**Background**
Operators of dense pallet stores want to run their narrowest aisles without drivers. We build warehouse trucks and sell them from a catalogue to such stores, about 120 of this type a year. The product is a driverless very narrow aisle forklift that serves the racks on both sides without turning in the aisle.

**Goals**
- Carry 1,000 kg, centred 500 mm from the fork face, and lift it 6,000 mm.
- Handle pallets up to 1,200 x 1,200 mm, in the racks and at floor places beside the truck.
- Travel at 7 km/h, and lift the full load at 0.2 m/s.
- Last 20,000 hours at 30 pallets an hour.
- Recharge at a dock beside its path with nobody present.
- Let a person stand on it and drive it by hand, for recovery and service.

**Constraints**
- The aisle is 1,650 mm wide between stored loads.
- Guide rails 120 mm high run along the aisle floor, 1,575 mm apart. The truck must steer itself between them.
- With its forks lowered it passes doorways 3,100 mm high.
- Length is at most 3,500 mm with the forks sideways and no load.
- Mass is at most 6,000 kg without load, for the floors.
- Forks must be exchangeable: fork mounting to ISO 2328, class 2A.
- Safety of driverless trucks to ISO 3691-4. People may enter the aisle's ends.
- It works indoors and dry, at 5 to 40 °C, on floors laid level for narrow-aisle trucks. There are no ramps.
- Parts that wear must be replaceable in the customer's workshop.

---

**What the aisle demands**
A truck that turns to face the rack needs an aisle wider than its own length, about 3 m. Here there are 1,650 mm. So the truck stays straight, and its forks point sideways, travel across and swing to the other side.

The pivot travels 650 mm each way, and the fork face lies 212 from it. Reached out, the face stands at 862, which is 37 inside the rack. Drawn in, a 1,200 pallet ends 762 from the middle on one side, and the arm's buffers end at 777 on the other. Both stay inside 825.

The worst load case follows from this. The load's centre is 650 + 212 + 500 = 1,362 mm off the middle, 735 outside the load wheels.

**Legs and ballast**
Longer legs would steady the truck, but the carrier must sink to the floor ahead of them. The legs' guide rollers end at x 2,231 and the carrier starts at 2,290, so little is left to gain. Weight does the rest: the 350 kg battery stands on a 390 kg slab, and two 136 kg slabs sit over the castors.

Each leg has two wheels on fixed pins, so one wheel may have to carry the whole leg. I estimate 32 kN there when the load is reached out. The tyre bears 3,450 kg standing, or 33.8 kN, and its two bearings 2 x 19 kN. For the tyre, 6 % over an estimate is too little: the leg's load has to be worked out before release, and a stronger tyre found if it grows.

The stand lies beside the motor room. Behind it, a platform 400 deep would make the truck 3,535 long.

**Three stages, nested side by side**
A two-stage mast with the same overlaps would stand about 3,800 high when closed, too tall for the door. Three stages close to 2,802 over the screw heads.

Rails set one behind another would add 2 x 180 mm. The length would reach 3,495, and the load would move further ahead of the wheels. So the channels nest sideways at 65 mm pitch, in S355: 190 x 65 outside, 180 x 60 inside.

The reached-out load puts 9.81 x 1.362 = 13.4 kN m sideways on the mast, and the head adds about 3. Rails with weak rungs would rack like a ladder. The middle stage therefore has five box ties of 200 x 100 x 6, and the inner one five of 200 x 50 x 6.

**Lifting**
The main rams carry the middle stage once and everything above it twice: (655 + 2 x 2,245) x 9.81 = 50 kN, from estimated masses. Two 60 mm pistons have 5,655 mm², so that takes 89 bar. The free-lift rams need about 62 bar, so the carriage rises first. The relief valve opens at 140 bar. The 16 cm³ pump gives 42 l/min, which is 248 mm/s at the forks.

A main rod stands 2,306 mm out of its gland. As a pinned 50 mm column it buckles at 117 kN, against 40 kN at relief pressure.

**Holding the load's roll while it travels across**
A load pointing sideways rolls the arm with 9.81 x 0.712 + 0.5 = 7.5 kN m. The two rollers that carry the weight are 90 mm apart. They would need 83 kN each, and a roller cannot pull.

A saddle with rollers 500 apart would hold the roll, but it would cut the travel to about 900 mm. The fork face would then reach only 661 and never meet the rack.

Instead, two racks 580 apart mesh with two pinions on one upright shaft. Each tooth contact takes 7.5 / 0.58 = 13 kN. The shaft carries 13 kN x 54 mm = 0.7 kN m, which is 28 MPa of shear in 50 mm of 42CrMo4. With module 6 and 60 mm width it presses the flanks with about 670 MPa if it spreads evenly. Whether they bear it under a leaning arm has to be worked out. The pinions' flanks are crowned by 0.1 because the loaded arm leans.

The load also pitches the arm, most of all with the forks ahead. Upright rollers in two hardened C45 tracks then take about 24 kN. Milled shoulders on the beams take that thrust off the tracks' screws. A worn track can be unscrewed and renewed.

**Arm and pivot**
The arm is a welded box of 12 mm sides. A 15 mm web under the lid closes it against twist and has an opening for the servos. The lid is only a cover.

The king post sees the full 7.5 kN m just above its upper bearing: about 105 MPa in 90 mm of 42CrMo4. Two taper roller bearings carry the fork carrier, and a shim sets them.

**What each axis needs and gets**
- Traction: 6,100 kg at 2 % rolling resistance needs 1.2 kN, or 200 N m at the wheel. The gearbox gives 350 rated and 900 peak, at 8 km/h.
- Steering: with 20 kN on the wheel and friction of 0.7, turning on the spot takes 0.7 x 20,000 x 0.145 / 4 = 510 N m. The servo gives 520 rated and 1,000 peak. The wheel's load is a guess, so the servo's heating in repeated turns has to be worked out.
- Traverse: 1,375 kg at 0.5 m/s² takes 0.7 kN, and the mast's lean, estimated at 16 mrad, 0.2 kN. The drive gives 3.1 kN; the rest covers friction.
- Fork swing: about 790 kg m² brought to 30°/s in one second takes 410 N m, and the lean 120. The drive gives 900.

**Making 120 a year**
Dies and castings would not repay themselves. Structure is cut plate, bent plate and sawn section, welded and painted; pins, hubs and rams are turned. The hood cap and console are vacuum-formed ABS. Forks, bearings, chains, motors, battery and sensors are bought.

**Cables that climb with the mast**
A flat cable with 48 V, 24 V and CAN runs over the left chain sheaves. On the right, a data cable runs likewise, and the hose to the free-lift rams runs over the main sheave only. An energy chain of 75 mm radius reaches the arm. The leads to the forks pass down the hollow king post and wind round its sensor rod.

**Assembly and service**
The chassis is welded, then ballast, wheels, drive unit, pump and panel go in. The mast is built lying down, stage into stage. Each bearing ring of the fork pivot is pressed by itself against the piece that takes it, so no force passes through rollers. The mast is lowered into its saddles and set plumb by two braces. Forks, battery, covers and canopy come last. The battery slides out sideways.

**Check against the brief**
- 1,000 kg, 6,000 mm: met by stroke (2 x 2,025 + 2 x 975) and pressure, but missed for stability. At full height with the load reached out, I estimate tipping on a slope of 3.4 %, so it depends on a level aisle. To be tested. That margin is too thin: the truck tips over the line from a load wheel to the drive wheel, for the castors beside it are sprung. They must be replaced by stronger ones that lock before the arm reaches out. What load each then bears, what locks it and whether it fits under the corner slab have to be worked out, and the truck must then pass the tilt test of ISO 22915. A pallet 1,200 deep has its centre 600 from the fork face, so its load must stay under 1,000 x 712 / 812 = 877 kg.
- Aisle and both racks: met with the load drawn in. A 1,200 square pallet has a diagonal of 1,697, so it cannot be swung round inside the aisle.
- Floor places: missed where the guide rails run. On their way out the forks' blades cross over the rail, so they must stay more than 120 above the floor. That is too high for a pallet standing on it, so pallets there need low beams. Will the buyer accept such beams along the rails? Where there are no rails, it is met, but only when reached out. The legs reach under a wide drawn-in pallet, so the controller blocks lowering it below 250 mm.
- Guide rails: met, 1,568 of 1,575 over rollers that lie below 113 of 120.
- Doorway: met, 2,802 of 3,100. Length: met, 3,135 of 3,500.
- Mass: 4,400 kg estimated, nearer 5,100 when the pieces are added up. Both are under 6,000; to be weighed.
- Speeds: met by calculation, 8 km/h for 7 and 0.248 m/s for 0.2.
- Life of 20,000 hours, or 600,000 pallets: to be tested, the racks first. Fatigue at keyways, bearing seats and welds is not in the stresses above and must be calculated before that.
- Charging without people: contact plate on the right flank; to be tested with the dock.
- Driving by hand: stand, presence mat, foot switch and controls are there; the driver's view past the mast is to be tested.
- Fork mounting: met, class 2A: the carrier is 407 high and starts 76 above the forks' underside.
- ISO 3691-4: to be tested, but missed beside the legs. The scanners miss a wedge beside each side wall, and someone standing there could be crushed. So a safety edge runs along each flank, and the controller lets the truck turn at 0.15 m/s at most. With 7.3 kN of braking and an assumed delay of 0.1 s it then stops in 24 mm, where 0.3 m/s would take 68. The edge is 60 deep, for one of 45 would lie behind the charging plate (48) and the guide rollers (59). It ends 785 from the middle, inside the 825. The rear guide rollers lie under it, so their screws come out downward. In those 24 mm a roller can still press 23 into a foot beside it, and the plate 12 into a leg; the stopping travel has to be tested. Two gaps remain. The mast's saddles stand in the leg scanners' way, so they miss most of the flank from the edge's end at x 900 to x 1,525. And toes that point at the truck meet a roller or a leg before the shin meets the edge. So a low edge must also run along each leg, from the rear guide roller to the saddle; one 45 deep would clear the guide rails by 17. How to guard toes at the roller itself has to be worked out. For people at the aisle's ends, the same sum gives 2.3 m to stop from 8 km/h; whether the scanners see that far past forks and load is to be tested.
- Indoor use at 5 to 40 °C: to be tested. Two fans cool the controllers.
- Wear parts: met for tracks, racks, track rollers, load wheels and forks, which are screwed, pinned or hooked on. The mast rollers are pressed on and need a puller. Missed for the hard strips, which are stitch-welded and must be ground off. They must be screwed on like the tracks; how thick they must then be, and what room that leaves the side rollers, has to be worked out.
- Sideways sway at 6 m: estimated at 42 to 51 mm. The rack cameras must allow for it. It also brings the frame's end plates from 765 to 816, and play between the guide rails adds 3.5. That leaves 5.5 to the stored loads, on an estimate, so the mast's stiffness must be settled before release.

The model that follows does not yet have the locking castors, the legs' low safety edges or the screwed strips. I hold back its release for all three: the first two guard people, and the brief insists on the third. The leg's load and the mast's stiffness must be settled before it too.

design.py (build123d, millimetres) builds the pieces and their assembly, and ends with product, the parts list, where each made piece names the folder of its shop programs. Its other words: bodies: what moves as one, the first standing still; joins: how the copies of a body hold; joints: a tree, each at 0 in the pose drawn; stops: copies that meet at the end of a range; couples: gears, screws, belts and cables; rolls: how it runs on the floor; cables: drawn only; order: each copy with the way it comes from, and how far; show: about six seconds of the product at work; along: threaded on before the wire is fixed; carries: the load of its use; yearly: how many are made in a year; spec: the ratings, loads, sizes and flows of such a product; drives: what moves each axis; tools: tool points with their payload. Part 1 of 8:

FILE: design.py
"""Driverless three-way stacker for very narrow aisles: 1,000 kg, 6,000 mm of lift, three-stage mast, electric head."""
from math import acos, asin, atan2, cos, degrees, hypot, pi, radians, sin, tan

from build123d import *


# x runs from the rear corner to the forks, y to the left, z up. Of a pair, the right one (-y) is copy 1.
UP, DOWN, FORE, AFT, LEFT, RIGHT = (0, 0, 1), (0, 0, -1), (1, 0, 0), (-1, 0, 0), (0, 1, 0), (0, -1, 0)
SIDES = (-1, 1)

# Metric screws: coarse pitch, clearance hole, socket head, button head, nut
PITCH = {3: 0.5, 4: 0.7, 5: 0.8, 6: 1, 8: 1.25, 10: 1.5, 12: 1.75, 16: 2, 20: 2.5}
FREE = {3: 3.4, 4: 4.5, 5: 5.5, 6: 6.6, 8: 9, 10: 11, 12: 13.5, 16: 17.5, 20: 22}
CAP_HEAD = {3: (5.5, 2.5), 4: (7, 3), 5: (8.5, 4), 6: (10, 5), 8: (13, 6), 10: (16, 8), 12: (18, 10), 16: (24, 14)}
BUTTON_HEAD = {4: (7.6, 2.2, 2.5), 5: (9.5, 2.75, 3), 6: (10.5, 3.3, 4), 8: (14, 4.4, 5)}
TIGHT, TIGHT_SMALL = 0.03, 0.016  # interference of a bearing on its shaft (m5) or in its seat (N7); the second for seats under 60
CLINCH = (5.4, 7.9)  # hole and body of a self-clinching nut M4
NUT = {8: (13, 4), 10: (16, 8.4), 12: (18, 10.8), 16: (24, 14.8), 24: (36, 12)}
SINK = 2.24  # a countersink's diameter against its screw's, ISO 10642
KEEPER, KEEPER_SCREWS, KEEPER_SLOT, KEEPER_PLAY, PIN_END = (80, 25, 6), 50, 5, 0.2, 12  # keeper plate 25 x 6, DIN 15058, and the depth of its slot in a pin's end
BUTTON_HOLE, BUTTON_NOTCH, BUTTON_NECK, BUTTON_DEPTH = 22.4, (3.2, 13), (2, 14), 40  # 22 mm control units, IEC 60947-5-1: they clamp 1 to 6 mm, and a lug stops them turning

# Power unit
HALF, WALL = 725, 10
INSIDE = HALF - WALL
REAR_X, REAR_R, REAR_ANGLE, CORNER_R = -100, 2000, 18, 60
SKIRT_Z, DECK_Z, DECK_T = 110, 385, 25
BULKHEAD_X, FRONT_X = 490, 872  # rear faces of the two cross walls
BAY_X = (BULKHEAD_X + WALL + FRONT_X) / 2
SHELF_Z, SHELF_T, TOP_Z = 986, 6, 1315
SIDE_EDGE = ((905, 802), (1083, 851, 5), (1083, 971, 5), (905, 941, 10), (888, 1332, 40), (325, 1332, 30), (270, 1285, 30))
SIDE_FRONT, SIDE_TOP = SIDE_EDGE[0][0], SIDE_EDGE[-1][1]
DOOR_X, DOOR_Z, DOOR_GAP, DOOR_T = (396, 866), (265, 945), 3, 3
PULL, PULL_AT = (30, 95), (662, 865)
VENT_AT, VENT_SLOTS, VENT_WEB, VENT_PITCH, VENT_W = (642, 1103), (70, 155, 210, 210, 155), 50, 34, 11
RECESS_ANGLES, RECESS_Z = (-4, 13), 240
SONAR_ANGLES, SONAR_Z, SONAR_D = (-7, -2), 295, 66
HOOD_Y, HOOD_T, HOOD_Z, CAP_H = -240, 6, 1243, 47
REAR_DOOR_ANGLES, REAR_PULL_ANGLE, REAR_VENT, REAR_VENT_SLOTS = (-6.6, 17.9), -3.5, (4, 940), (70, 155, 200, 210, 200, 155, 70)
TAB, TAB_HOLE, TAB_LAP = (40, 60, 10), 45, 30
DOOR_TABS, REAR_TABS, BUMPER_TABS, BUMPER_TAB_X = (440, 820), (-5, 16), (-15, -6, 15), 200
BUMPER_X, BUMPER_RAIL_H, BUMPER_Z, BUMPER = 295, 65, 35, (45, 50)
FLANK_EDGE = ((85, 900), (152, 202), 60)  # along x, in height, and its depth; it stands out further than the charging plate over it and the guide rollers under it
CHARGE_AT, CHARGE, CHARGE_SCREWS, CHARGE_BAR, CHARGE_PITCH = (234, 335), (312, 255), (270, 210), (200, 34), 50
CHARGE_CABLE = (CHARGE_AT[0] + 90, CHARGE_AT[1] - 103)  # it passes under the corner slab
FORMED_T = 3  # wall of the formed covers
CAP_POSTS = ((-20, -190), (440, -190), (440, 660), (80, 650))
CONSOLE, CONSOLE_H, CONSOLE_SCREWS, HATCH = (360, 1060), 55, (280, 1024), (320, 980)
BUTTON_PLATE, BUTTON_PLATE_AT, BUTTON_PLATE_SCREWS, BUTTON_WINDOW, DECK_BUTTON_PITCH = (200, 80, 3), (605, -645), (180, 60), (160, 50), 55
KEY_AT, START_AT, STOP_AT = [(BUTTON_PLATE_AT[0] + k * DECK_BUTTON_PITCH, BUTTON_PLATE_AT[1]) for k in (-1, 0, 1)]
JOYSTICK_Y, TILLER_Y, MUSHROOM = -380, -150, (40, 36)
STATION, STATION_SCREWS, DECK_STATION, MAST_STATION, STATION_GUARD = (68, 68, 53), 80, (600, 620), (1425, 613, 1450), (80, 110, 4)  # boxed stop buttons on the left deck and at each side of the mast
HAND_HOLE, HAND_HOLE_AT = (90, 55), (165, 890)
MAT, MAT_AT, PEDAL_AT, PEDAL_SCREWS, STAND_CABLE, STAND_CABLE_D = (280, 380, 10), (180, -470), (410, -420), 100, (380, 415), 22
HORN_AT = (60, 1230)
GRAB_D, GRAB_WALL, GRAB_R, GRAB_Z, GRAB_X = 22, 2.5, 40, (960, 1340, 1225), 150

# Legs and wheels
CLEARANCE, LEG_TOP, LEG_X = 42, 145, (415, 2125)
CHEEK_T, LEG_GAP, LEG_PLATE_T, LEG_PLATE_END, NOSE_T, NOSE_SCREW_Z = 15, 110, 15, 1800, 15, (55, 105)
LEG_Y, LEG_IN = HALF - CHEEK_T - LEG_GAP / 2, HALF - 2 * CHEEK_T - LEG_GAP
CHEEK_BLOCK, CHEEK_BLOCK_X, WHEEL_CHEEK_X = (100, 40, 80), 1740, 1680  # ahead of the mast the leg widens inward to a fork for the wheels
WHEEL_GAP = LEG_GAP + CHEEK_T + CHEEK_BLOCK[1]
WHEEL_Y, WHEEL_IN = HALF - CHEEK_T - WHEEL_GAP / 2, HALF - 2 * CHEEK_T - WHEEL_GAP
LOAD_WHEEL, LOAD_WHEEL_X, WHEEL_HUB, WHEEL_PIN_D, WHEEL_SLEEVE = (140, 160), (1886, 2036), (100, 70), 25, (32, 3)
WHEEL_BEARING, TYRE_BOND = (25, 80, 21), 0.05  # 6405: one wheel's tyre and bearings bear a whole leg's load; the bonding layer under the tyre
GUIDE_ROLLER, GUIDE_REACH, GUIDE_Y, LUG_T, LUG_GAP = (88, 50), 62, 740, 8, 52
GUIDES = ((LEG_X[0], -1, CLEARANCE), (LEG_X[1], 1, 54))  # root, way along x, underside
BASE_T, BASE_WINDOW, BASE_WINDOW_PITCH, SLAB_T, SLAB_W, SLAB_SCREWS = 20, (230, 220), 280, 100, 354, (120, 900)
SLAB_Z = LEG_TOP + BASE_T + SLAB_T
CASTOR_AT, CASTOR_WHEEL, CASTOR_TRAIL, CASTOR_PLATE, CASTOR_SCREWS = (200, 352), (178, 73), 45, 160, 130
CORNER_SCREWS, CORNER_Y = ((440, 480), (90, 560)), 270
CORNER_Z = DECK_Z - DECK_T - SLAB_T
BATTERY, SLIDE, SLIDE_PITCH, SLIDE_SCREW_Y, SLIDE_SINK, CLAMP = (340, 1100, 610), (28, 1340, 35), 280, 640, 22.4, (80, 8, 160)

# Drive and steering unit
DRIVE_X, DRIVE_WHEEL, HUB_SCREWS = 270, (330, 145), (55, 5)
SLEW_D, SLEW_H, SLEW_RISE, SLEW_CIRCLES = (180, 250, 330), 35, 7, (110, 150)
MODULE, PINION_TEETH, RING_TEETH, SWING_TEETH, BACKLASH = 4, 18, 72, 50, 0.3
PINION_R, PINION_W, PINION_HUB, SHAFT_D = MODULE * PINION_TEETH / 2, 40, (60, 20), 35
KEY, KEY_SEAT, KEYWAY, OUTPUT_KEY_Z, OUTPUT_Z = (10, 8, 50), 5, 20.8, -52, (-84, 25)  # DIN 6885 A 10 x 8
RING_Z, RING_T = DECK_Z + SLEW_RISE + SLEW_H, 35
STEER_X = DRIVE_X - MODULE * RING_TEETH / 2 - PINION_R
STEER_Z, STEER_T, STEER_POST, STEER_POSTS, STEER_SCREWS = 495, 10, (50, 16), (-20, 90), 90
STEER_LOCK, STOP_FINGER, STOP_POST, STOP_POST_R = 92, (200, 30, 10), (35, 105), 185
PUMP_AT, PUMP_SCREWS, MANIFOLD_AT, MANIFOLD_SCREWS = (365, 300), 170, (50, 300), (70, 130)
TANK_AT, TANK, TANK_T, TANK_PLATE_T, TANK_SCREWS, TANK_PORTS = (270, 545), (200, 720), 5, 8, (236, 150), 50  # 26 litres; the rams take 17
DIP_HOLE, DIP_FLANGE, DIP_SCREWS, DIP_PORT = 48, (80, 8), 66, (45, 32)
SUCTION_PORT, RETURN_PORT = (PUMP_AT[0], PUMP_AT[1] + 30), (MANIFOLD_AT[0] - 25, MANIFOLD_AT[1] + 30)
SCANNER_ANGLE, SCANNER_Z, SCANNER_SHELF, SCANNER_SCREWS = 4.5, (RECESS_Z + 5, 58), (120, 140, 6), 116
LEG_SCANNER_X = 1780  # a scanner stands inside each leg, behind the traverse frame where no pallet comes, and looks over the leg, ahead and outward; the mast's saddle hides most of the flank behind it

# Controller panel. A unit: where it stands on the panel, its size, the pitch of its two screws
PANEL, PANEL_T, PANEL_SCREWS = (310, 960), 10, (280, 930)
INVERTER_Y, INVERTER, INVERTER_SCREWS = (-360, -180), (220, 160, 70), (200, 140)
STEER_DRIVE = ((-62, -30), (170, 100, 50), 150)
CONVERTER = ((-50, 90), (200, 90, 50), 180)
CONTACTOR = ((-70, 200), (100, 60, 85), 84)
FUSE = ((70, 200), (120, 40, 35), 104)
SAFETY = ((-57, 300), (180, 100, 60), 160)
FUSE_BOX = ((95, 300), (110, 100, 50), 94)
CHARGE_SWITCH = ((95, -30), *CONTACTOR[1:])
SECOND_CONTACTOR = ((103, 90), *CONTACTOR[1:])
PRECHARGE = ((103, 150), (100, 40, 45), 84)
BRANCH_FUSES = ((75, 410), (110, 70, 40), 94)
BOARD_AT, BOARD, BOARD_SCREWS, BOARD_POST = (-75, 410), (130, 80, 1.6), (120, 70), 10
BOARD_CHANNELS, BOARD_TERMINALS = (-45, -15, 15, 45), 32
FAN, FAN_SCREWS = (180, 25), 165
WINDOW_Z, WINDOWS_Y, WINDOW, WINDOW_R = 1110, (-130, 110, 350), (170, 80), 20  # cable ways in the bulkhead

# Mast, about the middle of its rails
MAST_X, RAIL, RAIL_Z, RAIL_Y, STAGE_STEP = 1410, (180, 60, 20), (60, 2790), 570, 65
RAIL_BACK, RAIL_FRONT = -RAIL[0] / 2, RAIL[0] / 2
MIDDLE_Y, INNER_Y, CARRIAGE_Y = RAIL_Y - STAGE_STEP, RAIL_Y - 2 * STAGE_STEP, RAIL_Y - 3 * STAGE_STEP
ROLLER, STUB_COLLAR, STUB_SPIGOT, STAGE_ROLLERS = (70, 139.6, 32), (80, 6), 25, (115, 575)  # rollers are picked in steps of 0.2 to suit the track
SIDE_ROLLER, CARTRIDGE, CARTRIDGE_SCREWS, CARTRIDGE_GRIP, ROLLER_SHIM = (32, 36), (56, 30), 44, 24.5, 0.5  # shims set the side play of each stage
STRIP, SIDE_PLAY, STAGE_STRIP_L, CARRIAGE_STRIP_Z = (44, 3), 0.2, 2160, (110, 2700)  # hard strips that the side rollers run on
RAIL_BLOCK_H, BLOCK_SCREWS = 70, 36
OUTER_RAIL, OUTER_Y, OUTER_TOP = (190, 65, 25), RAIL_Y + 5, 2750  # the same track in a heavier section, and where its back lies
TIE_X, LOW_TIE_T, TIE_R, TIE_END = -335, 25, 65, RAIL_FRONT - 10
BOTTOM_TIE, LOW_TIE = (170, 360), (835, 1015)
# A load that is reached out sideways spreads the rails with 16 kN m. Box ties (depth, height, wall) hold them where the side rollers stand at full lift
BOX_TIE_X, MID_TIE, MID_TIE_Z, MID_CHEEK_T, TOP_TIE, TOP_TIE_Z = -365, (100, 100, 8), 1940, 50, (100, 180, 10), 2610
TOP_CHEEK_T, TOP_CHEEK_Z, TOP_CHIN_X, TOP_FLARE, TOP_RIM, TOP_RIB_T = 15, (2480, 2735), (-170, -50), 12, 15, 10
MIDDLE_TIE, MIDDLE_TIE_X, MIDDLE_TIE_Z, MIDDLE_CHEEK_T, WELD_LEDGE = (100, 200, 6), -206, (170, 435, 700, 2160, 2430), 40, 5
MIDDLE_TIE_Y, INNER_TIE_Y = MIDDLE_Y - RAIL[1], INNER_Y - RAIL[1]
INNER_TIE, INNER_TIE_Z, INNER_CHEEK_W = (50, 200, 6), (190, 700, 1430, 2160, 2680), 50
INNER_TIE_FRONT = RAIL_BACK + RAIL[2]
HEAD_BEAM_T = 50
HEAD_BEAM_Z = RAIL_Z[1] - HEAD_BEAM_T
TRUNNION_AT, TRUNNION_D, TRUNNION_ROOT, SADDLE, SADDLE_X, SADDLE_SCREWS, SADDLE_CAP_H = (40, 220), 60, 80, (190, 50, 75), -20, (-70, 50), 50
EAR_PAD, EAR_Y, EAR_Z, EAR_SCREWS = (20, 115), 400, 850, ((450, 875), (450, 940))
BRACE_LOW, BRACE_TOP, BRACE_D, ROD_END_REACH = (662, 1237), (1180, 2620), 35, 60
ROD_END, ROD_END_SHANK = (25, 64, 20), (24, 2, 94, 53)  # SA 25, ISO 12240-4 series E: thread, pitch, length from the eye, length of thread
BRACE_STANDOFF, BRACE_STUB_D, BRACE_PAD = (14, 105), 50, (20, 100)
BRACE_ENDS = (Vector(BRACE_LOW[0], HALF + BRACE_STANDOFF[0] + ROD_END[2] / 2, BRACE_LOW[1]), Vector(BRACE_TOP[0], OUTER_Y + TOP_CHEEK_T + BRACE_STANDOFF[1] + ROD_END[2] / 2, BRACE_TOP[1]))
BRACE_L = (BRACE_ENDS[1] - BRACE_ENDS[0]).length
BRACE_LEAN = asin((BRACE_ENDS[0].Y - BRACE_ENDS[1].Y) / BRACE_L)

# Rams, chains and sheaves
MAIN_STROKE, FREE_STROKE = 2025, 975
MAIN_RAM, FREE_RAM = (-170, 533, 200), (220, 440, 470)  # under the base of the left one
BARREL, ROD_D, RAM_BASE_H, RAM_SPIGOT, PORT_Z, PORT = (70, 5), 50, 75, 10, 42, (14, 1.5)
SEAM_GROOVE = (4, 3, 8)  # depth, width at the root and at the top of the groove for the weld between base and barrel
BORE_D = BARREL[0] - 2 * BARREL[1]
PISTON, PISTON_BOSS, NECK, NECK_LAP, GLAND_THREAD, GLAND_NOSE, GLAND_HEAD = (59.4, 38), (56, 28), (80, 55), 15, (68, 2), 15, 28
NECK_RELIEF, SPOT_FACE, OIL_RECESS = 5, (24, 2.5), (48, 2)
MOUTH_CHAMFER, SEAL_LEAD_IN, LEAD_IN = 1.5, (1.5, 0.45), (4, 0.45)  # length and depth of the tapers for the piston seal and the wiper
BARREL_EXTRA = RAM_SPIGOT + PISTON[1] + PISTON_BOSS[1] + GLAND_NOSE
ROD_Z = RAM_BASE_H + RAM_SPIGOT + PISTON[1] + PISTON_BOSS[1]
MAIN_ROD_L, FREE_ROD_L = HEAD_BEAM_Z - MAIN_RAM[2] - ROD_Z, 1080
BRACKET_T, COLLAR_T, GUSSET_T, COLLAR_SCREWS, COLLAR_SPLIT = 20, 10, 12, (18, 55), 1
MAIN_COLLAR_Z, FREE_COLLAR_Z = MID_TIE_Z + MID_TIE[1] / 2, FREE_RAM[2] + RAM_BASE_H + FREE_STROKE + BARREL_EXTRA + 12
SHEAVE_R, SHEAVE_FACES, SHEAVE_RIM, CHAIN_D, HOSE_D, CHAIN_OFF, HOSE_OFF = 80, (-32, 42), 172, 16, 16, 16, -14
OIL_OFF, DATA_OFF, DATA_D = -19.5, -4.5, 7  # on the right, the hose and the data cable run side by side
CHAIN_TREAD, HOSE_GROOVE, MAST_CABLE_T, CHAIN_GUARD, GUARD_GAP = 24, 28, 8, (30, 4), 6  # the mast cable is flat, 8 x 26
SHEAVE_BEARING, SHEAVE_RIB, SHEAVE_PLAY, SHEAVE_CHEEK, SHEAVE_REACH = (40, 90, 23), 6, 4, (100, 20), 95  # a 6308 on each side of the chain's line takes half of its 22 kN
SHEAVE_SEATS = [CHAIN_OFF + s * (SHEAVE_RIB / 2 + SHEAVE_BEARING[2]) for s in SIDES]
SHEAVE_CHEEKS = [z + s * (SHEAVE_PLAY + SHEAVE_CHEEK[1] / 2) for z, s in zip(SHEAVE_FACES, SIDES)]
SHEAVE_PIN_L = SHEAVE_CHEEKS[1] - SHEAVE_CHEEKS[0] + SHEAVE_CHEEK[1]
SHEAVE_PIN_HOLE, CHEEK_CROWN = SHEAVE_BEARING[0] + 0.2, 42
MAIN_SHEAVE = (-212, 370, HEAD_BEAM_Z - SHEAVE_REACH)  # the head beam lies too close over it for a chain to climb out
ANCHOR_W, ANCHOR_Z, INNER_LUG_T = 36, (MID_TIE_Z, 400), 25  # on the outer and the inner stage
SLACK_OFF, SLACK_SCREWS = 48, 46  # a slack-chain switch stands so far from its chain
ENCODER_Y, ENCODER_SCREWS, WIRE_OUT, WIRE_TAB, TEE_SCREWS = 250, 110, (56, 34), (75, 40, 6), 56

# Head: heights above the underside of the forks, x along the truck
FORK_Z, FORK_DOWN = 1000, 20
FREE_OUT = (FORK_Z - FORK_DOWN) / 2
RAM_HEAD_Z = FREE_RAM[2] + ROD_Z + FREE_ROD_L + FREE_OUT
FREE_SHEAVE = (FREE_RAM[0], FREE_RAM[1], RAM_HEAD_Z + BRACKET_T + SHEAVE_REACH)
CARRIAGE_T, CARRIAGE_ROLLERS, CARRIAGE_LUG_Z = 20, (140, 670), 290
CROSS_PLATE, CROSS_WINDOW, CROSS_BACK, WIRE_TAB_Z = (12, 640), (430, 460), (25, 430), 300
FRAME_X, FRAME_MID, BEAM, BEAM_OFF, TRACK = 1880, 615, (100, 50), 285, (90, 45, 14)
TRACK_GAP, TRACK_SCREWS, TRACK_COUNTERBORE, TRACK_SHOULDER, WEIGHT_STRIP_X = 62.4, range(-720, 721, 96), (18, 6.5), 5, 24
END_PLATE_X, END_PLATE_H, END_PLATE_T, END_EAR_OFF, END_SCREWS = (-85, 60), 780, 15, 255, 56
END_LUG, END_LUG_AT = (100, 20), (-25, 160)  # its width and thickness, and the middle of its screws
FRAME_L = 1500
CAMERA_POST, CAMERA_POST_T, CAMERA_FLAG, CAMERA_POST_HOLES = ((-130, -55), (310, 430)), 5, (70, 30), ((-70, 330), (-70, 370))
RACK_CAMERA, RACK_CAMERA_SCREWS, RACK_LENSES = (90, 25, 25), 72, (12, 40)
# Two racks, and two pinions on one stiff shaft, hold the arm against the roll of a sideways load. The lower level rollers carry only weight, and the upright ones pitch
RACK, RACK_W, RACK_L, RACK_OFF, RACK_SCREWS, RACK_MODULE = 40, 60, FRAME_L - 1, 290, (-650, -290, 0, 290, 650), 6
RACK_DOWEL, RACK_DOWEL_Y, RACK_DOWEL_OUT = (16, 40), 100, 16  # ISO 2338; it lies under a tooth, times the rack and takes its thrust off the screws
RACK_PITCH, TRAVERSE_PINION_R = pi * RACK_MODULE, RACK_MODULE * PINION_TEETH / 2
MIDDLE_GAP_Y, RACK_GAPS = RACK_DOWEL_Y % RACK_PITCH - RACK_PITCH / 2, int(RACK_L / 2 / RACK_PITCH) - 1  # so many lie on each side of the middle one
RACK_LINE = FRAME_X + BEAM[0] / 2 + RACK - RACK_MODULE
BUFFER, BUFFER_OFF = (30, 20, 8), 371
TRACK_ROLLER, ROLLER_STUD = (62, 28, 24), (49.5, 25, 1.5)  # NUKR 62; its stud's length, length of thread and pitch
DRAG_CHAIN, DRAG_R, DRAG_END_L, DRAG_X, DRAG_SPARE, DRAG_SCREWS, TROUGH, DRIVER_T = (46, 25), 75, 20, -24, 100, 37, (51, 30, 2), 6  # energy chain
DRAG_LANES = (3.5, -4.5)  # the flat cable lies so far outside the middle of its bend, and the data cable inside
DRAG_Z = FRAME_MID - BEAM_OFF + BEAM[1] / 2 + TROUGH[2] + DRAG_CHAIN[1] / 2

# Arm, about the pinion shaft
SHAFT_X, PIVOT_X = RACK_LINE + TRAVERSE_PINION_R, 2640
REACH = PIVOT_X - SHAFT_X
ARM_Y = RACK_DOWEL_Y + 29 * RACK_PITCH
ARM_HALF, ARM_T, ARM_PLATE_T, ARM_PLATE_OFF, ARM_PLATE_HALF, ARM_TAIL_HALF, ARM_PLATE_END = 92, 12, 25, 358, 100, 80, 94
TRAVERSE = FRAME_L / 2 - BUFFER[1] - ARM_TAIL_HALF  # each way; it puts the forks' heels 862 from the truck's middle
ROOT_X, ROOT_HALF, FLOOR_Z, FLOOR_T, FLOOR_X, LID_Z, LID_KNEE, LID_T, ARM_NOSE_T = -98, 250, 390, 20, 334, 570, 464, 4, 10
ARM_WEB_T, ARM_WEB_X, ARM_WEB_R, ARM_WEB_SUNK, ARM_KNEE_R = 15, 415, 45, 10, 60
OPENING_HALF, OPENING_BLEND_R = 67, 200  # the opening in the arm's web, through which the servos go in
OPENING_TOP, OPENING_TOP_R, OPENING_SILL, OPENING_SILL_HALF, OPENING_SILL_R = (170, 370), 40, (430, 550), 50, 25  # each end of it, and where it reaches its full width: down the slope, and in height
TRACK_ROLLER_Y, WEIGHT_ROLLER_Y = 50, 45
UP_STOP_Y, UP_STOP_PLAY = 40, 1  # two rollers under the upper beam keep the arm from lifting; their play leaves the roll to the pinions
LONG_HUB, LONG_KEY, MOUNT_BUSH = (75, 30), (14, 9, 80), (20, 2)  # two keys hold each traverse pinion; the gearbox rides on the shaft, held in rubber
PINION_SHAFT_D, SHAFT_COLLAR, HOLLOW_SHAFT_D, LONG_KEY_SEAT, LONG_KEYWAY = 50, (37, 2), 70, 5.5, (14.08, 28.8)  # DIN 6885 A 14 x 9, keyway D10 where the hub slides on
SHAFT_BEARING, SHAFT_HALF, HOUSING, HOUSING_FLANGE, HOUSING_RECESS, HOUSING_SCREWS = (30, 62, 20), RACK_OFF + RACK_W / 2 + SHAFT_COLLAR[1], 80, (116, 10), (54, 30), 68  # 22206, self-aligning
END_FLOAT, SLIDING_SEAT, HOUSING_SHIM = 3, 0.03, 3  # the lower bearing locates the shaft; the upper one floats in a G7 seat
TRAVERSE_MOTOR_Z, TRAVERSE_SCREWS, SWING_SCREWS, MODULE_AT, MODULE_SCREWS = FRAME_MID, 100, (70, 132), (94, 795), 90
ARM_CABLE, ARM_CABLE_D = (-50, DRAG_Z + 2 * DRAG_R), 36
HOUSING_HOLE, SWING_PILOT, SWING_COLLAR, END_WASHER = HOUSING + 0.1, 50, (44, 12), (50, 8)
SWING_X = REACH - MODULE * SWING_TEETH / 2 - PINION_R
LID_SCREWS, SLOPE_SCREWS = (504, 604), (40, 440)
SWING_BUFFER_AT = (REACH - 318, 430)
BOSS_H, POST_D, POST_FLANGE, POST_CIRCLE, POST_BORE, POST_END, POST_END_CIRCLE = 80, 92, (150, 20), 62, 24, 60, 24
UPPER_BEARING, LOWER_BEARING, CAGE_ROOM, POST_RING_D = (90, 140, 32), (70, 110, 25), (128, 10), 104  # 32018 and 32014
SLEEVE_D, SLEEVE_Z, SLEEVE_CIRCLE, SLEEVE_COVER_H, COVER_FLOOR, END_CAP = 150, (55, 384), 66, 38, 10, (80, 14)
UPPER_BEARING_Z, END_SHIM, SENSOR_GAP, SENSOR_SCREWS, POST_LEAD_R, COVER_LEAD_Z = 348, (68, 1), 28, 70, 8, 32

# Fork carrier to ISO 2328 class 2A, about the pivot; the forks point to -y
CARRIER_BACK, CARRIER_T, CARRIER_HALF, CARRIER_Z, HOOK_BAR = 127, 25, 350, (76, 483), (80, 20)
LIP, LIP_ANGLE, NOTCH, FORK_STOP_X = (16, 13), 20, (16, 10), 338
CARRIER_FACE = CARRIER_BACK + CARRIER_T + HOOK_BAR[1]
SWING_BUFFER = (50, CARRIER_BACK - ARM_HALF, 10)
CARRIER_WINDOW, WEB_Z, WEB_HALF = ((80, 285), (165, 395)), (130, 295), 80
WELD_ROOM, TONGUE_HALF = 12, 124  # the plate stands back from the hooks for an 8 mm fillet along each bar
FORK, FORK_H, FORK_TAPER, FORK_TIP, FORK_X, FORK_STEP = (1050, 100, 40), 505, 600, 12, 270, 50
HOOK, LATCH, LATCH_Y, TIP_SENSOR, FORK_GROOVE, CAMERA_SCREWS = (80, 38, 22), (20, 1.5), LIP[0] / 2, (20, 30, 8), 6, 110
SEAT_SENSOR_X, SEAT_SCREWS, CARRIER_BOX_AT, CARRIAGE_BOX_AT, BOX_SCREWS = 97, 38, (180, 125), (280, 560), 80
DATA_SWITCH, DATA_SWITCH_AT, DATA_SWITCH_SCREWS = (120, 60, 30), (-280, 560), 136

# Canopy, navigation box and screen
CANOPY_X, CANOPY_HALF, CANOPY_Z, RIM, RIM_R, ROOF_T, RIB, RIB_Y = (20, 830), 660, 2305, (10, 55), 60, 6, (8, 40), 220
POST, POST_AT, KNEE_Z, KNEE_ANGLE, FOOT, FOOT_SCREWS = (80, 40, 4), (790, 630), 1850, 16, (140, 110, 15), (110, 80)
BLEND_X, BLEND_Z, BLEND_R, BLEND_T = 505, 2100, (160, 35), 6  # the plate that blends each knee into the rim
KNEE_HOLE = (22, 70)  # its diameter, and how far below the roof
SHEET_T, NAV_X, NAV, NAV_LID_H, NAV_SCREWS = 2, 268, (430, 935, 240), 60, (360, 840)
NAV_VENT, NAV_VENT_X, NAV_VENT_Z, NAV_LID_SCREWS = 45, 158, 140, (100, 215)
COMPUTER, COMPUTER_SCREWS, NAV_CABLE, NAV_CABLE_D, LIDAR_SCREWS = (200, 240, 80), (180, 200), (120, 300), 28, 70
ANTENNA_X, ANTENNA, ANTENNA_STUD, ANTENNA_NUT = 150, (50, 28), (16, 14, 1.5), (22, 5)  # it stays under the navigation laser's beam
LAMPS, LAMP_SCREWS = ((262, -420), (224, 300)), 76
SCREEN_AT, SCREEN_TILT, SCREEN, SCREEN_BACK_H = (510, 402, 1905), 20, (420, 320, 70), 25
DISPLAY_X, DISPLAY, DISPLAY_SCREWS, BUTTON_X, BUTTON_PITCH = -25, (250, 165), (270, 185), 172, 76
STEM, STEM_X, STEM_FLANGE, STEM_SCREWS, SCREEN_SCREWS = (25, 2.5), -25, (70, 5), 50, 220
STEM_Y = SCREEN_AT[1] - SCREEN[1] / 2 * sin(radians(SCREEN_TILT)) + 25 * cos(radians(SCREEN_TILT))
STEM_Z = SCREEN_AT[2] + SCREEN[1] / 2 * cos(radians(SCREEN_TILT)) + 25 * sin(radians(SCREEN_TILT))


# Sketch and feature helpers

def at(point, z=UP, x=None):
    """A place: its origin, and the ways that the piece's z and x point."""
    return Location(Plane(point, x_dir=x or (LEFT if abs(Vector(z).X) > 0.999 else Vector(FORE) - Vector(z).normalized() * Vector(z).normalized().X), z_dir=z))


def facing(point, z, y):
    """A place by the ways that the piece's z and y point."""
    return at(point, z, Vector(y).cross(Vector(z)))


def outline(*corners):
    """A face through corners (x, y); a third number rounds that corner."""
    if sum(a[0] * b[1] - a[1] * b[0] for a, b in zip(corners, corners[1:] + corners[:1])) < 0:
        corners = corners[::-1]
    points, runs = [Vector(c[0], c[1]) for c in corners], []
    for k, (corner, p) in enumerate(zip(corners, points)):
        a, b = (points[k - 1] - p).normalized(), (points[(k + 1) % len(points)] - p).normalized()
        r, half = corner[2] if len(corner) > 2 else 0, radians(a.get_angle(b)) / 2
        runs.append((p + a * (r / tan(half)), p + (a + b).normalized() * (r / sin(half) - r), p + b * (r / tan(half))) if r else (p,))
    edges = []
    for run, following in zip(runs, runs[1:] + runs[:1]):
        edges += [Edge.make_three_point_arc(*run)] if len(run) > 1 else []
        edges += [Edge.make_line(run[-1], following[0])] if (following[0] - run[-1]).length > 1e-6 else []
    return Face(Wire(edges))


def span(xs, ys, r=0):
    """A rectangle from its ranges in x and y."""
    return outline((xs[0], ys[0], r), (xs[1], ys[0], r), (xs[1], ys[1], r), (xs[0], ys[1], r))


def strip(t, r, *points):
    """The section of a bent sheet. The points lie on its outside; it turns left, with the inner radius r."""
    ways = [(Vector(b) - Vector(a)).normalized() for a, b in zip(points, points[1:])]
    outer, inner = [], []
    for k, p in enumerate(points):
        a, b = (Vector(-w.Y, w.X) for w in (ways[max(k - 1, 0)], ways[min(k, len(ways) - 1)]))
        q, bent = Vector(p) + (a + b) * (t / (1 + a.dot(b))), 0 < k < len(ways)
        outer.append((*p, (r + t) * bent))
        inner.append((q.X, q.Y, r * bent))
    return outline(*outer, *inner[::-1])


def turned(*points):
    """The half section (radius, height) of a round piece, to revolve about z."""
    return Plane.XZ * outline(*points)


def ring_section(bore, d, z0, z1, edge=0.5):
    """The half section of a ring or pin with chamfered edges."""
    a, b = bore / 2, d / 2
    inner = ((a + edge, z1), (a, z1 - edge), (a, z0 + edge), (a + edge, z0)) if bore else ((0, z1), (0, z0))
    return turned((b - edge, z0), (b, z0 + edge), (b, z1 - edge), (b - edge, z1), *inner)


def grid(pitch_x, pitch_y, x=0, y=0):
    """Four points about (x, y)."""
    return [(x + i * pitch_x / 2, y + j * pitch_y / 2) for i in SIDES for j in SIDES]


def circle(r, count, start=0, x=0, y=0):
    """Points on a bolt circle."""
    return [(x + r * cos(radians(start + 360 * k / count)), y + r * sin(radians(start + 360 * k / count))) for k in range(count)]


def level(points, z):
    return [(x, y, z) for x, y in points]


def holes(d, points):
    """Round holes in the open sketch."""
    with Locations(*points):
        Circle(d / 2, mode=Mode.SUBTRACT)


def block(xs, ys, zs, mode=Mode.ADD):
    """A box in the open part, from its three ranges."""
    with Locations((min(xs), min(ys), min(zs))):
        Box(abs(xs[1] - xs[0]), abs(ys[1] - ys[0]), abs(zs[1] - zs[0]), align=Align.MIN, mode=mode)


def boss(d, length, way, *points, mode=Mode.ADD):
    """Cylinders in the open part that start at the points."""
    with Locations(*[at(p, way) for p in points]):
        Cylinder(d / 2, length, align=(Align.CENTER, Align.CENTER, Align.MIN), mode=mode)


def drill(d, depth, way, *points):
    """Through holes, tapped or plain, and flat counterbores."""
    boss(d, depth, way, *points, mode=Mode.SUBTRACT)


def blind(d, depth, way, *points, thread=None):
    """Holes that end in the drill's point; thread: (diameter, depth) of a tapped mouth."""
    mouth = ((thread[0] / 2, 0), (thread[0] / 2, thread[1]), (d / 2, thread[1])) if thread else ((d / 2, 0),)
    tool = Solid.revolve(turned((0, 0), *mouth, (d / 2, depth), (0, depth + d / 2 / tan(radians(59)))), 360, Axis.Z)
    with Locations(*[at(p, way) for p in points]):
        add(tool, mode=Mode.SUBTRACT)


def tap(d, depth, way, *points):
    """Blind tapped holes, drilled three pitches deeper than the thread."""
    blind(round(d - PITCH[d] + 0.001, 1), depth + 3 * PITCH[d], way, *points, thread=(d, depth))


def sink(d, way, *points):
    """Through holes for countersunk screws."""
    with Locations(*[at(p, -Vector(way)) for p in points]):
        CounterSinkHole(FREE[d] / 2, SINK * d / 2, counter_sink_angle=90)


def gear_outline(teeth, module=MODULE):
    """Involute spur gear, 20 degrees, with a tooth on +x."""
    r, base = module * teeth / 2, module * teeth / 2 * cos(radians(20))
    root, tip = r - 1.25 * module, r + module
    involute = lambda radius: tan(a := acos(min(base / radius, 1))) - a
    half = lambda radius: (pi * module / 2 - BACKLASH) / (2 * r) + involute(r) - involute(radius)
    polar = lambda radius, angle: Vector(radius * cos(angle), radius * sin(angle))
    low, edges = max(base, root), []
    foot, radii = half(low) * low / root, [low + (tip - low) * k / 4 for k in range(5)]
    for k in range(teeth):
        mid, step = 2 * pi * k / teeth, 2 * pi / teeth
        for way in SIDES:
            edges += [Edge.make_three_point_arc(*[polar(q, mid + way * half(q)) for q in part]) for part in (radii[:3], radii[2:])]
            edges += [Edge.make_line(polar(root, mid + way * foot), polar(low, mid + way * half(low)))] if low > root else []
        edges.append(Edge.make_three_point_arc(polar(tip, mid - half(tip)), polar(tip, mid), polar(tip, mid + half(tip))))
        edges.append(Edge.make_three_point_arc(polar(root, mid + foot), polar(root, mid + step / 2), polar(root, mid + step - foot)))
    face = Face(Wire.combine(edges)[0])
    return face.fillet_2d(0.38 * module, [v for v in face.vertices() if hypot(v.X, v.Y) < root + 0.01])


def on_rear(angle, inset=0, z=0):
    """A point on the bowed rear, and the way out there."""
    out = Vector(-cos(radians(angle)), sin(radians(angle)))
    return Vector(REAR_X + REAR_R, 0, z) + out * (REAR_R - inset), out


def rear_plane(angle, inset=0, z=0):
    """The plane that touches the rear there: z outward, y up."""
    point, out = on_rear(angle, inset, z)
    return Plane(point, x_dir=Vector(UP).cross(out), z_dir=out)


def rear_plan(inset, front):
    """The corners of the power unit's plan from x = front round the rear, so far inside its skin."""
    apex = REAR_X + REAR_R - (REAR_R - inset) / cos(radians(REAR_ANGLE))
    y = HALF - inset
    x = apex + y * tan(radians(REAR_ANGLE))
    return (front, y), (x, y, CORNER_R - inset), (apex, 0, REAR_R - inset), (x, -y, CORNER_R - inset), (front, -y)


def rear_sector(angles, inner, outer):
    """The plan of a piece of the bowed rear, between two insets."""
    arcs = [[on_rear(a, inset)[0] for a in (angles[0], sum(angles) / 2, angles[1])] for inset in (inner, outer)]
    return Face(Wire([Edge.make_three_point_arc(*arcs[0]), Edge.make_line(arcs[0][2], arcs[1][2]), Edge.make_three_point_arc(*arcs[1][::-1]), Edge.make_line(arcs[1][0], arcs[0][0])]))


def vent_slots(lengths, x=0, y=0, web=0):
    """A round slotted vent, as faces; a web down its middle parts the long slots."""
    slots = []
    for k, length in enumerate(lengths):
        middle = y + (k - len(lengths) // 2) * VENT_PITCH
        ends = [(s * web / 2, s * length / 2) for s in SIDES] if 0 < 2 * web < length else [(-length / 2, length / 2)]
        slots += [span((x + a, x + b), (middle - VENT_W / 2, middle + VENT_W / 2), VENT_W / 2) for a, b in ends]
    return slots


def button_holes(points, t):
    """Notched holes for 22 mm control units, through a sheet of the open part that lies from z = 0 upward."""
    drill(BUTTON_HOLE, t, UP, *level(points, 0))
    for x, y in points:
        block((x, x + BUTTON_NOTCH[1]), (y - BUTTON_NOTCH[0] / 2, y + BUTTON_NOTCH[0] / 2), (0, t), Mode.SUBTRACT)


def keeper_off(d):
    """From the axis of a pin to the screws of its keeper plate."""
    return d / 2 - KEEPER_SLOT + KEEPER_PLAY + KEEPER[1] / 2


def centred(size, x=0, y=0, r=0):
    return span((x - size[0] / 2, x + size[0] / 2), (y - size[1] / 2, y + size[1] / 2), r)


def flat(face, t, *drilled, z=0):
    """A flat plate from z upward; drilled: pairs of a diameter and its points."""
    with BuildPart() as part:
        with BuildSketch(Plane.XY.offset(z)):
            add(face)
            for d, points in drilled:
                holes(d, points)
        extrude(amount=t)
    return part.part


def tray(length, width, height):
    """A folded sheet tray, open upward, with relieved corners."""
    t, ends = SHEET_T, 2 * SHEET_T + 1
    with BuildPart() as part:
        for plane, across, along in ((Plane.XZ, length, width), (Plane.YZ, width, length)):
            extrude(plane * strip(t, t, (-across / 2, height), (-across / 2, 0), (across / 2, 0), (across / 2, height)), along / 2 - ends, both=True)
        for x, y in grid(2, 2):
            block((x * (length / 2 - t), x * length / 2), (y * (width / 2 - ends), y * (width / 2 - t - 0.3)), (3 * t, height))
            block((x * (length / 2 - ends), x * (length / 2 - t - 0.3)), (y * (width / 2 - t), y * width / 2), (3 * t, height))
    return part.part


# Chassis weldment, in the truck's coordinates

def side_wall(side):
    """A side wall with its rounded rear corner, mast ear, battery opening and vent."""
    wrap, corner = on_rear(REAR_ANGLE)[0], rear_plan(0, 0)[1]
    with BuildPart() as part:
        extrude(strip(WALL, CORNER_R - WALL, (wrap.X, -wrap.Y), (corner[0], -HALF), (SIDE_EDGE[1][0] + WALL, -HALF)), SIDE_EDGE[4][1] + WALL)
        with BuildSketch(Plane.XZ):
            add(outline((REAR_X, SKIRT_Z), (LEG_X[0], SKIRT_Z), (LEG_X[0], LEG_TOP), (SIDE_FRONT, LEG_TOP), *SIDE_EDGE, (REAR_X, SIDE_TOP)))
            add([span(DOOR_X, DOOR_Z, 8), *vent_slots(VENT_SLOTS, *VENT_AT, VENT_WEB)], mode=Mode.SUBTRACT)
            holes(STUB_SPIGOT + 0.3, [BRACE_LOW])
            if side < 0:
                holes(8, grid(*CHARGE_SCREWS, *CHARGE_AT))
                holes(40, [CHARGE_CABLE])  # charging cable
        extrude(amount=HALF + WALL, mode=Mode.INTERSECT)
        tap(4, 6.2, RIGHT, *[(x, -INSIDE, z) for x, z in grid(FAN_SCREWS, FAN_SCREWS, *VENT_AT)])
        if side > 0:
            mirror(about=Plane.XZ, mode=Mode.REPLACE)
    return part.part


def make_right_wall():
    return side_wall(-1)


def make_left_wall():
    return side_wall(1)


def make_skirt():
    with BuildPart() as part:
        extrude(Pos(0, 0, SKIRT_Z) * rear_sector((-REAR_ANGLE, REAR_ANGLE), WALL, 0), DECK_Z - SKIRT_Z, dir=UP)
        extrude(rear_sector(RECESS_ANGLES, 2 * WALL, -WALL), RECESS_Z, dir=UP, mode=Mode.SUBTRACT)
        for angle in SONAR_ANGLES:
            point, out = on_rear(angle, 2 * WALL, SONAR_Z)
            drill(SONAR_D, 3 * WALL, out, point)
    return part.part


DECK_CABLES = ((445, -190), (-35, 150), (-35, -110), (445, 150))  # charging, scanner and sonar cables, lift hoses

def make_deck():
    """Floor of the stand, and the seat of the drive unit, pump and tank."""
    with BuildPart() as part:
        with BuildSketch(Plane.XY.offset(DECK_Z - DECK_T)):
            add(outline(*rear_plan(WALL, BULKHEAD_X)))
            holes(SLEW_D[1] + 6, [(DRIVE_X, 0)])
            holes(OUTLET_D, DECK_CABLES)
            holes(12, circle(SLEW_CIRCLES[1], 8, 22.5, DRIVE_X))
            holes(12, [p for s in SIDES for p in grid(CASTOR_SCREWS, CASTOR_SCREWS, CASTOR_AT[0], s * CASTOR_AT[1])])
            holes(16, [(x, s * y) for s in SIDES for x, y in (*CORNER_SCREWS, (STEER_X + STEER_POSTS[0], STEER_POSTS[1]))])
            holes(10, grid(PUMP_SCREWS, PUMP_SCREWS, *PUMP_AT))
            holes(8, grid(*TANK_SCREWS, *TANK_AT) + grid(*MANIFOLD_SCREWS, *MANIFOLD_AT))
            holes(6, [(PEDAL_AT[0], PEDAL_AT[1] + s * PEDAL_SCREWS / 2) for s in SIDES])
        extrude(amount=DECK_T)
    return part.part


def make_bulkhead():
    with BuildPart() as part:
        with BuildSketch(Plane.YZ.offset(BULKHEAD_X)):
            add(span((-INSIDE, INSIDE), (LEG_TOP, TOP_Z)))
            add([centred(WINDOW, y, WINDOW_Z, WINDOW_R) for y in WINDOWS_Y], mode=Mode.SUBTRACT)
        extrude(amount=WALL)
    return part.part


MAST_CABLE_Y = MAIN_SHEAVE[1] + HOSE_OFF
OUTLET_D, OUTLETS_Y, OUTLET_Z = 50, (ENCODER_Y, MAST_CABLE_Y, -MAST_CABLE_Y), WINDOW_Z + 60


def make_front_wall():
    with BuildPart() as part:
        with BuildSketch(Plane.YZ.offset(FRONT_X)):
            add(span((-INSIDE, INSIDE), (LEG_TOP, TOP_Z)))
            holes(OUTLET_D, [(y, OUTLET_Z) for y in OUTLETS_Y])  # cables to the mast
            holes(8, [HORN_AT])
        extrude(amount=WALL)
    return part.part


BAY = (FRONT_X - BULKHEAD_X - WALL, 2 * INSIDE)
BATTERY_CABLE, SHELF_WINDOW = (0, 600), (140, 70)


def make_base_plate():
    """A frame between the legs; the ballast slab shuts its windows."""
    with BuildSketch() as sketch:
        Rectangle(*BAY)
        with GridLocations(0, BASE_WINDOW_PITCH, 1, 3):
            RectangleRounded(*BASE_WINDOW, 40, mode=Mode.SUBTRACT)
    return flat(sketch.sketch, BASE_T, (16, grid(*SLAB_SCREWS)))


def make_shelf():
    with BuildPart() as part:
        with BuildSketch():
            Rectangle(*BAY)
            holes(6, grid(*PANEL_SCREWS))
            add(centred(SHELF_WINDOW, *BATTERY_CABLE, WINDOW_R), mode=Mode.SUBTRACT)
        extrude(amount=-SHELF_T)
    return part.part


def make_top_deck():
    feet = [(POST_AT[0] - BAY_X, s * POST_AT[1]) for s in SIDES]
    plate, station = [(x - BAY_X, y) for x, y in (BUTTON_PLATE_AT, DECK_STATION)]
    with BuildPart() as part:
        with BuildSketch():
            Rectangle(*BAY)
            RectangleRounded(*HATCH, 10, mode=Mode.SUBTRACT)
            holes(6, grid(*CONSOLE_SCREWS))
            holes(10, [p for foot in feet for p in grid(*FOOT_SCREWS, *foot)])
            holes(28, [*feet, station])
            add(centred(BUTTON_WINDOW, *plate, 10), mode=Mode.SUBTRACT)
            holes(5, grid(*BUTTON_PLATE_SCREWS, *plate))
            holes(4, [(station[0] + s * STATION_SCREWS / 2, station[1]) for s in SIDES])
        extrude(amount=-WALL)
    return part.part


def make_button_plate():
    """A panel that is thin enough for the control units, over a window in the top deck."""
    with BuildPart() as part:
        add(flat(centred(BUTTON_PLATE[:2], r=8), BUTTON_PLATE[2], (FREE[5], grid(*BUTTON_PLATE_SCREWS))))
        button_holes([(k * DECK_BUTTON_PITCH, 0) for k in (-1, 0, 1)], BUTTON_PLATE[2])
    return part.part


def make_hood_wall():
    with BuildPart() as part:
        with BuildSketch(Plane.XZ.offset(-HOOD_Y)):
            add(span((on_rear(degrees(asin(HOOD_Y / REAR_R)))[0].X, BULKHEAD_X), (DECK_Z, HOOD_Z)))
            add(centred(HAND_HOLE, *HAND_HOLE_AT, 20), mode=Mode.SUBTRACT)
            holes(STAND_CABLE_D, [STAND_CABLE])
        extrude(amount=-HOOD_T)
    return part.part


def make_hood_frame():
    """Top of the motor room, with a hatch through which its units are lowered."""
    edge = HOOD_Y + HOOD_T
    with BuildPart() as part:
        with BuildSketch(Plane.XY.offset(HOOD_Z)):
            add(outline(*rear_plan(DOOR_T + 0.5, BULKHEAD_X)))
            add(span((REAR_X, BULKHEAD_X), (edge, 600)), mode=Mode.INTERSECT)
            add(outline(*rear_plan(WALL, BULKHEAD_X)))
            add(span((REAR_X, BULKHEAD_X), (edge, HALF)), mode=Mode.INTERSECT)
            add(outline((-45, -130, 20), (30, -205, 20), (390, -205, 20), (470, -140, 20), (470, 610, 20), (410, 660, 20), (130, 660, 20), (15, 540, 20), (-45, 300, 20)), mode=Mode.SUBTRACT)
            holes(6, CAP_POSTS)
        extrude(amount=-HOOD_T)
    return part.part


def weld_tab(root):
    """Tapped weld tab; its face is z = 0."""
    return flat(span((-TAB[0] / 2, TAB[0] / 2), (root, TAB[1]), 2), TAB[2], (6, [(0, TAB_HOLE)]), z=-TAB[2])


def make_tab():
    return weld_tab(0)


def make_door_tab():
    """It stands on the edge of the battery opening."""
    return weld_tab(TAB_LAP)


def make_ear_pad():
    """The mast's lower tie is bolted against it. x runs outward, y up."""
    return flat(span((EAR_Y, INSIDE), (0, EAR_PAD[1])), EAR_PAD[0], (FREE[16], [(y, z - EAR_Z) for y, z in EAR_SCREWS]), z=-EAR_PAD[0] / 2)


def make_ear_web():
    return flat(span((FRONT_X + WALL, MAST_X + TIE_X - EAR_PAD[0]), (-(INSIDE - EAR_Y) / 2, (INSIDE - EAR_Y) / 2)), WALL)


def make_scanner_shelf():
    return flat(span((0, SCANNER_SHELF[0]), (-SCANNER_SHELF[1] / 2, SCANNER_SHELF[1] / 2), 2), SCANNER_SHELF[2], (6, [(SCANNER_SHELF[0] / 2, s * SCANNER_SCREWS / 2) for s in SIDES]), (16, [(SCANNER_SHELF[0] / 2, 0)]))


WHEEL_PINS = [(x, LOAD_WHEEL[0] / 2) for x in LOAD_WHEEL_X]


def leg_side(xs, *drilled):
    with BuildPart() as part:
        with BuildSketch(Plane.XZ):
            add(span(xs, (CLEARANCE, LEG_TOP)))
            for d, points in drilled:
                holes(d, points)
        extrude(amount=CHEEK_T / 2, both=True)
    return part.part


def make_leg_cheek():
    """The outer side of a leg."""
    return leg_side(LEG_X, (WHEEL_PIN_D, WHEEL_PINS), (FREE[6], [(LEG_X[1] - NOSE_T / 2, z) for z in NOSE_SCREW_Z]))


def make_leg_web():
    """The inner side of a leg's box."""
    return leg_side((LEG_X[0], LEG_PLATE_END))


def make_wheel_cheek():
    """The inner side of the wheel fork, which carries the pins' keeper plates."""
    return leg_side((WHEEL_CHEEK_X, LEG_X[1]), (WHEEL_PIN_D, WHEEL_PINS), (10, [(x + s * KEEPER_SCREWS / 2, z + keeper_off(WHEEL_PIN_D)) for x, z in WHEEL_PINS for s in SIDES]))


def make_cheek_block():
    """It is welded all round between leg web and wheel cheek."""
    with BuildPart() as part:
        Box(*CHEEK_BLOCK)
    return part.part


def make_leg_plate():
    return flat(span((0, LEG_PLATE_END - LEG_X[0]), (-LEG_GAP / 2, LEG_GAP / 2)), LEG_PLATE_T)


def make_leg_nose():
    """Two screws through the outer cheek hold it square for welding."""
    with BuildPart() as part:
        extrude(centred((WHEEL_GAP, LEG_TOP - CLEARANCE)), NOSE_T / 2, both=True)
        tap(6, 12, AFT, *[(WHEEL_GAP / 2, z - (CLEARANCE + LEG_TOP) / 2, 0) for z in NOSE_SCREW_Z])
    return part.part


def make_guide_lug():
    """Two of them hold a side guide roller; y runs outward from the leg's middle."""
    half, y = LEG_GAP / 2 + CHEEK_T, GUIDE_Y - LEG_Y
    return flat(outline((0, -half), (GUIDE_REACH + 26, y - 14, 20), (GUIDE_REACH + 26, y + 26, 24), (GUIDE_REACH - 20, y + 26, 20), (0, half)), LUG_T, (12.3, [(GUIDE_REACH, y)]), z=-LUG_T / 2)


def make_saddle():
    """Seat of a mast trunnion, about the trunnion's axis."""
    with BuildPart() as part:
        block((SADDLE_X - SADDLE[0] / 2, SADDLE_X + SADDLE[0] / 2), (-SADDLE[1] / 2, SADDLE[1] / 2), (-SADDLE[2], 0))
        drill(TRUNNION_D, SADDLE[1], LEFT, (0, -SADDLE[1] / 2, 0))
        tap(16, 32, DOWN, *[(x, 0, 0) for x in SADDLE_SCREWS])
    return part.part


def make_saddle_cap():
    with BuildPart() as part:
        block((SADDLE_X - SADDLE[0] / 2, SADDLE_X + SADDLE[0] / 2), (-SADDLE[1] / 2, SADDLE[1] / 2), (0, SADDLE_CAP_H))
        drill(TRUNNION_D, SADDLE[1], LEFT, (0, -SADDLE[1] / 2, 0))
        drill(FREE[16], SADDLE_CAP_H, UP, *[(x, 0, 0) for x in SADDLE_SCREWS])
    return part.part


def brace_stub(standoff, sunk):
    r, top, spigot, body = ROD_END[0] / 2 - 0.01, standoff + ROD_END[2] - 0.3, STUB_SPIGOT / 2 - 0.05, BRACE_STUB_D / 2
    with BuildPart() as part:
        revolve(turned((0, -sunk), (spigot - 0.5, -sunk), (spigot, 0.5 - sunk), (spigot, 0), (body, 0), (body, standoff - 4), (r + 3, standoff), (r, standoff), (r, top - 1), (r - 1, top), (0, top)))
        tap(12, 22, DOWN, (0, 0, top))
    return part.part


def make_lower_stub():
    return brace_stub(BRACE_STANDOFF[0], WALL + BRACE_PAD[0])


def make_upper_stub():
    return brace_stub(BRACE_STANDOFF[1], TOP_CHEEK_T - 1)


def make_brace_pad():
    """It doubles a side wall behind the brace's stub, and leads the pull into both cross walls."""
    with BuildPart() as part:
        with BuildSketch(Plane.XZ):
            add(span((BULKHEAD_X + WALL, FRONT_X), (TOP_Z - WALL - BRACE_PAD[1], TOP_Z - WALL)))
            holes(STUB_SPIGOT + 0.3, [BRACE_LOW])
        extrude(amount=BRACE_PAD[0] / 2, both=True)
    return part.part


def grab_rail_path():
    """Centre line of the grab rail: up the edge of the stand's entry, across the corner and down the side wall."""
    start = on_rear(-REAR_ANGLE, WALL / 2)[0] + Vector(-sin(radians(REAR_ANGLE)), cos(radians(REAR_ANGLE))) * (GRAB_D / 2)
    end = Vector(GRAB_X, -INSIDE + GRAB_D / 2)
    return [p + Vector(0, 0, z) for p, z in zip((start, start, end, end), (GRAB_Z[0], GRAB_Z[1], GRAB_Z[1], GRAB_Z[2]))]


def make_grab_rail():
    path = grab_rail_path()
    with BuildPart() as part:
        with BuildLine():
            FilletPolyline(*path, radius=GRAB_R)
        with BuildSketch(Plane(path[0])):
            Circle(GRAB_D / 2)
            Circle(GRAB_D / 2 - GRAB_WALL, mode=Mode.SUBTRACT)
        sweep()
    return part.part


# Ballast, doors and covers

def make_ballast_slab():
    with BuildPart() as part:
        extrude(centred((SLAB_W, 2 * INSIDE - 30)), -SLAB_T)
        drill(FREE[16], SLAB_T, DOWN, *level(grid(*SLAB_SCREWS), 0))
        tap(10, 20, DOWN, *level(grid(SLIDE_PITCH, 2 * SLIDE_SCREW_Y) + grid(CLAMP[2] - 50, BATTERY[1] + 100), 0))
    return part.part
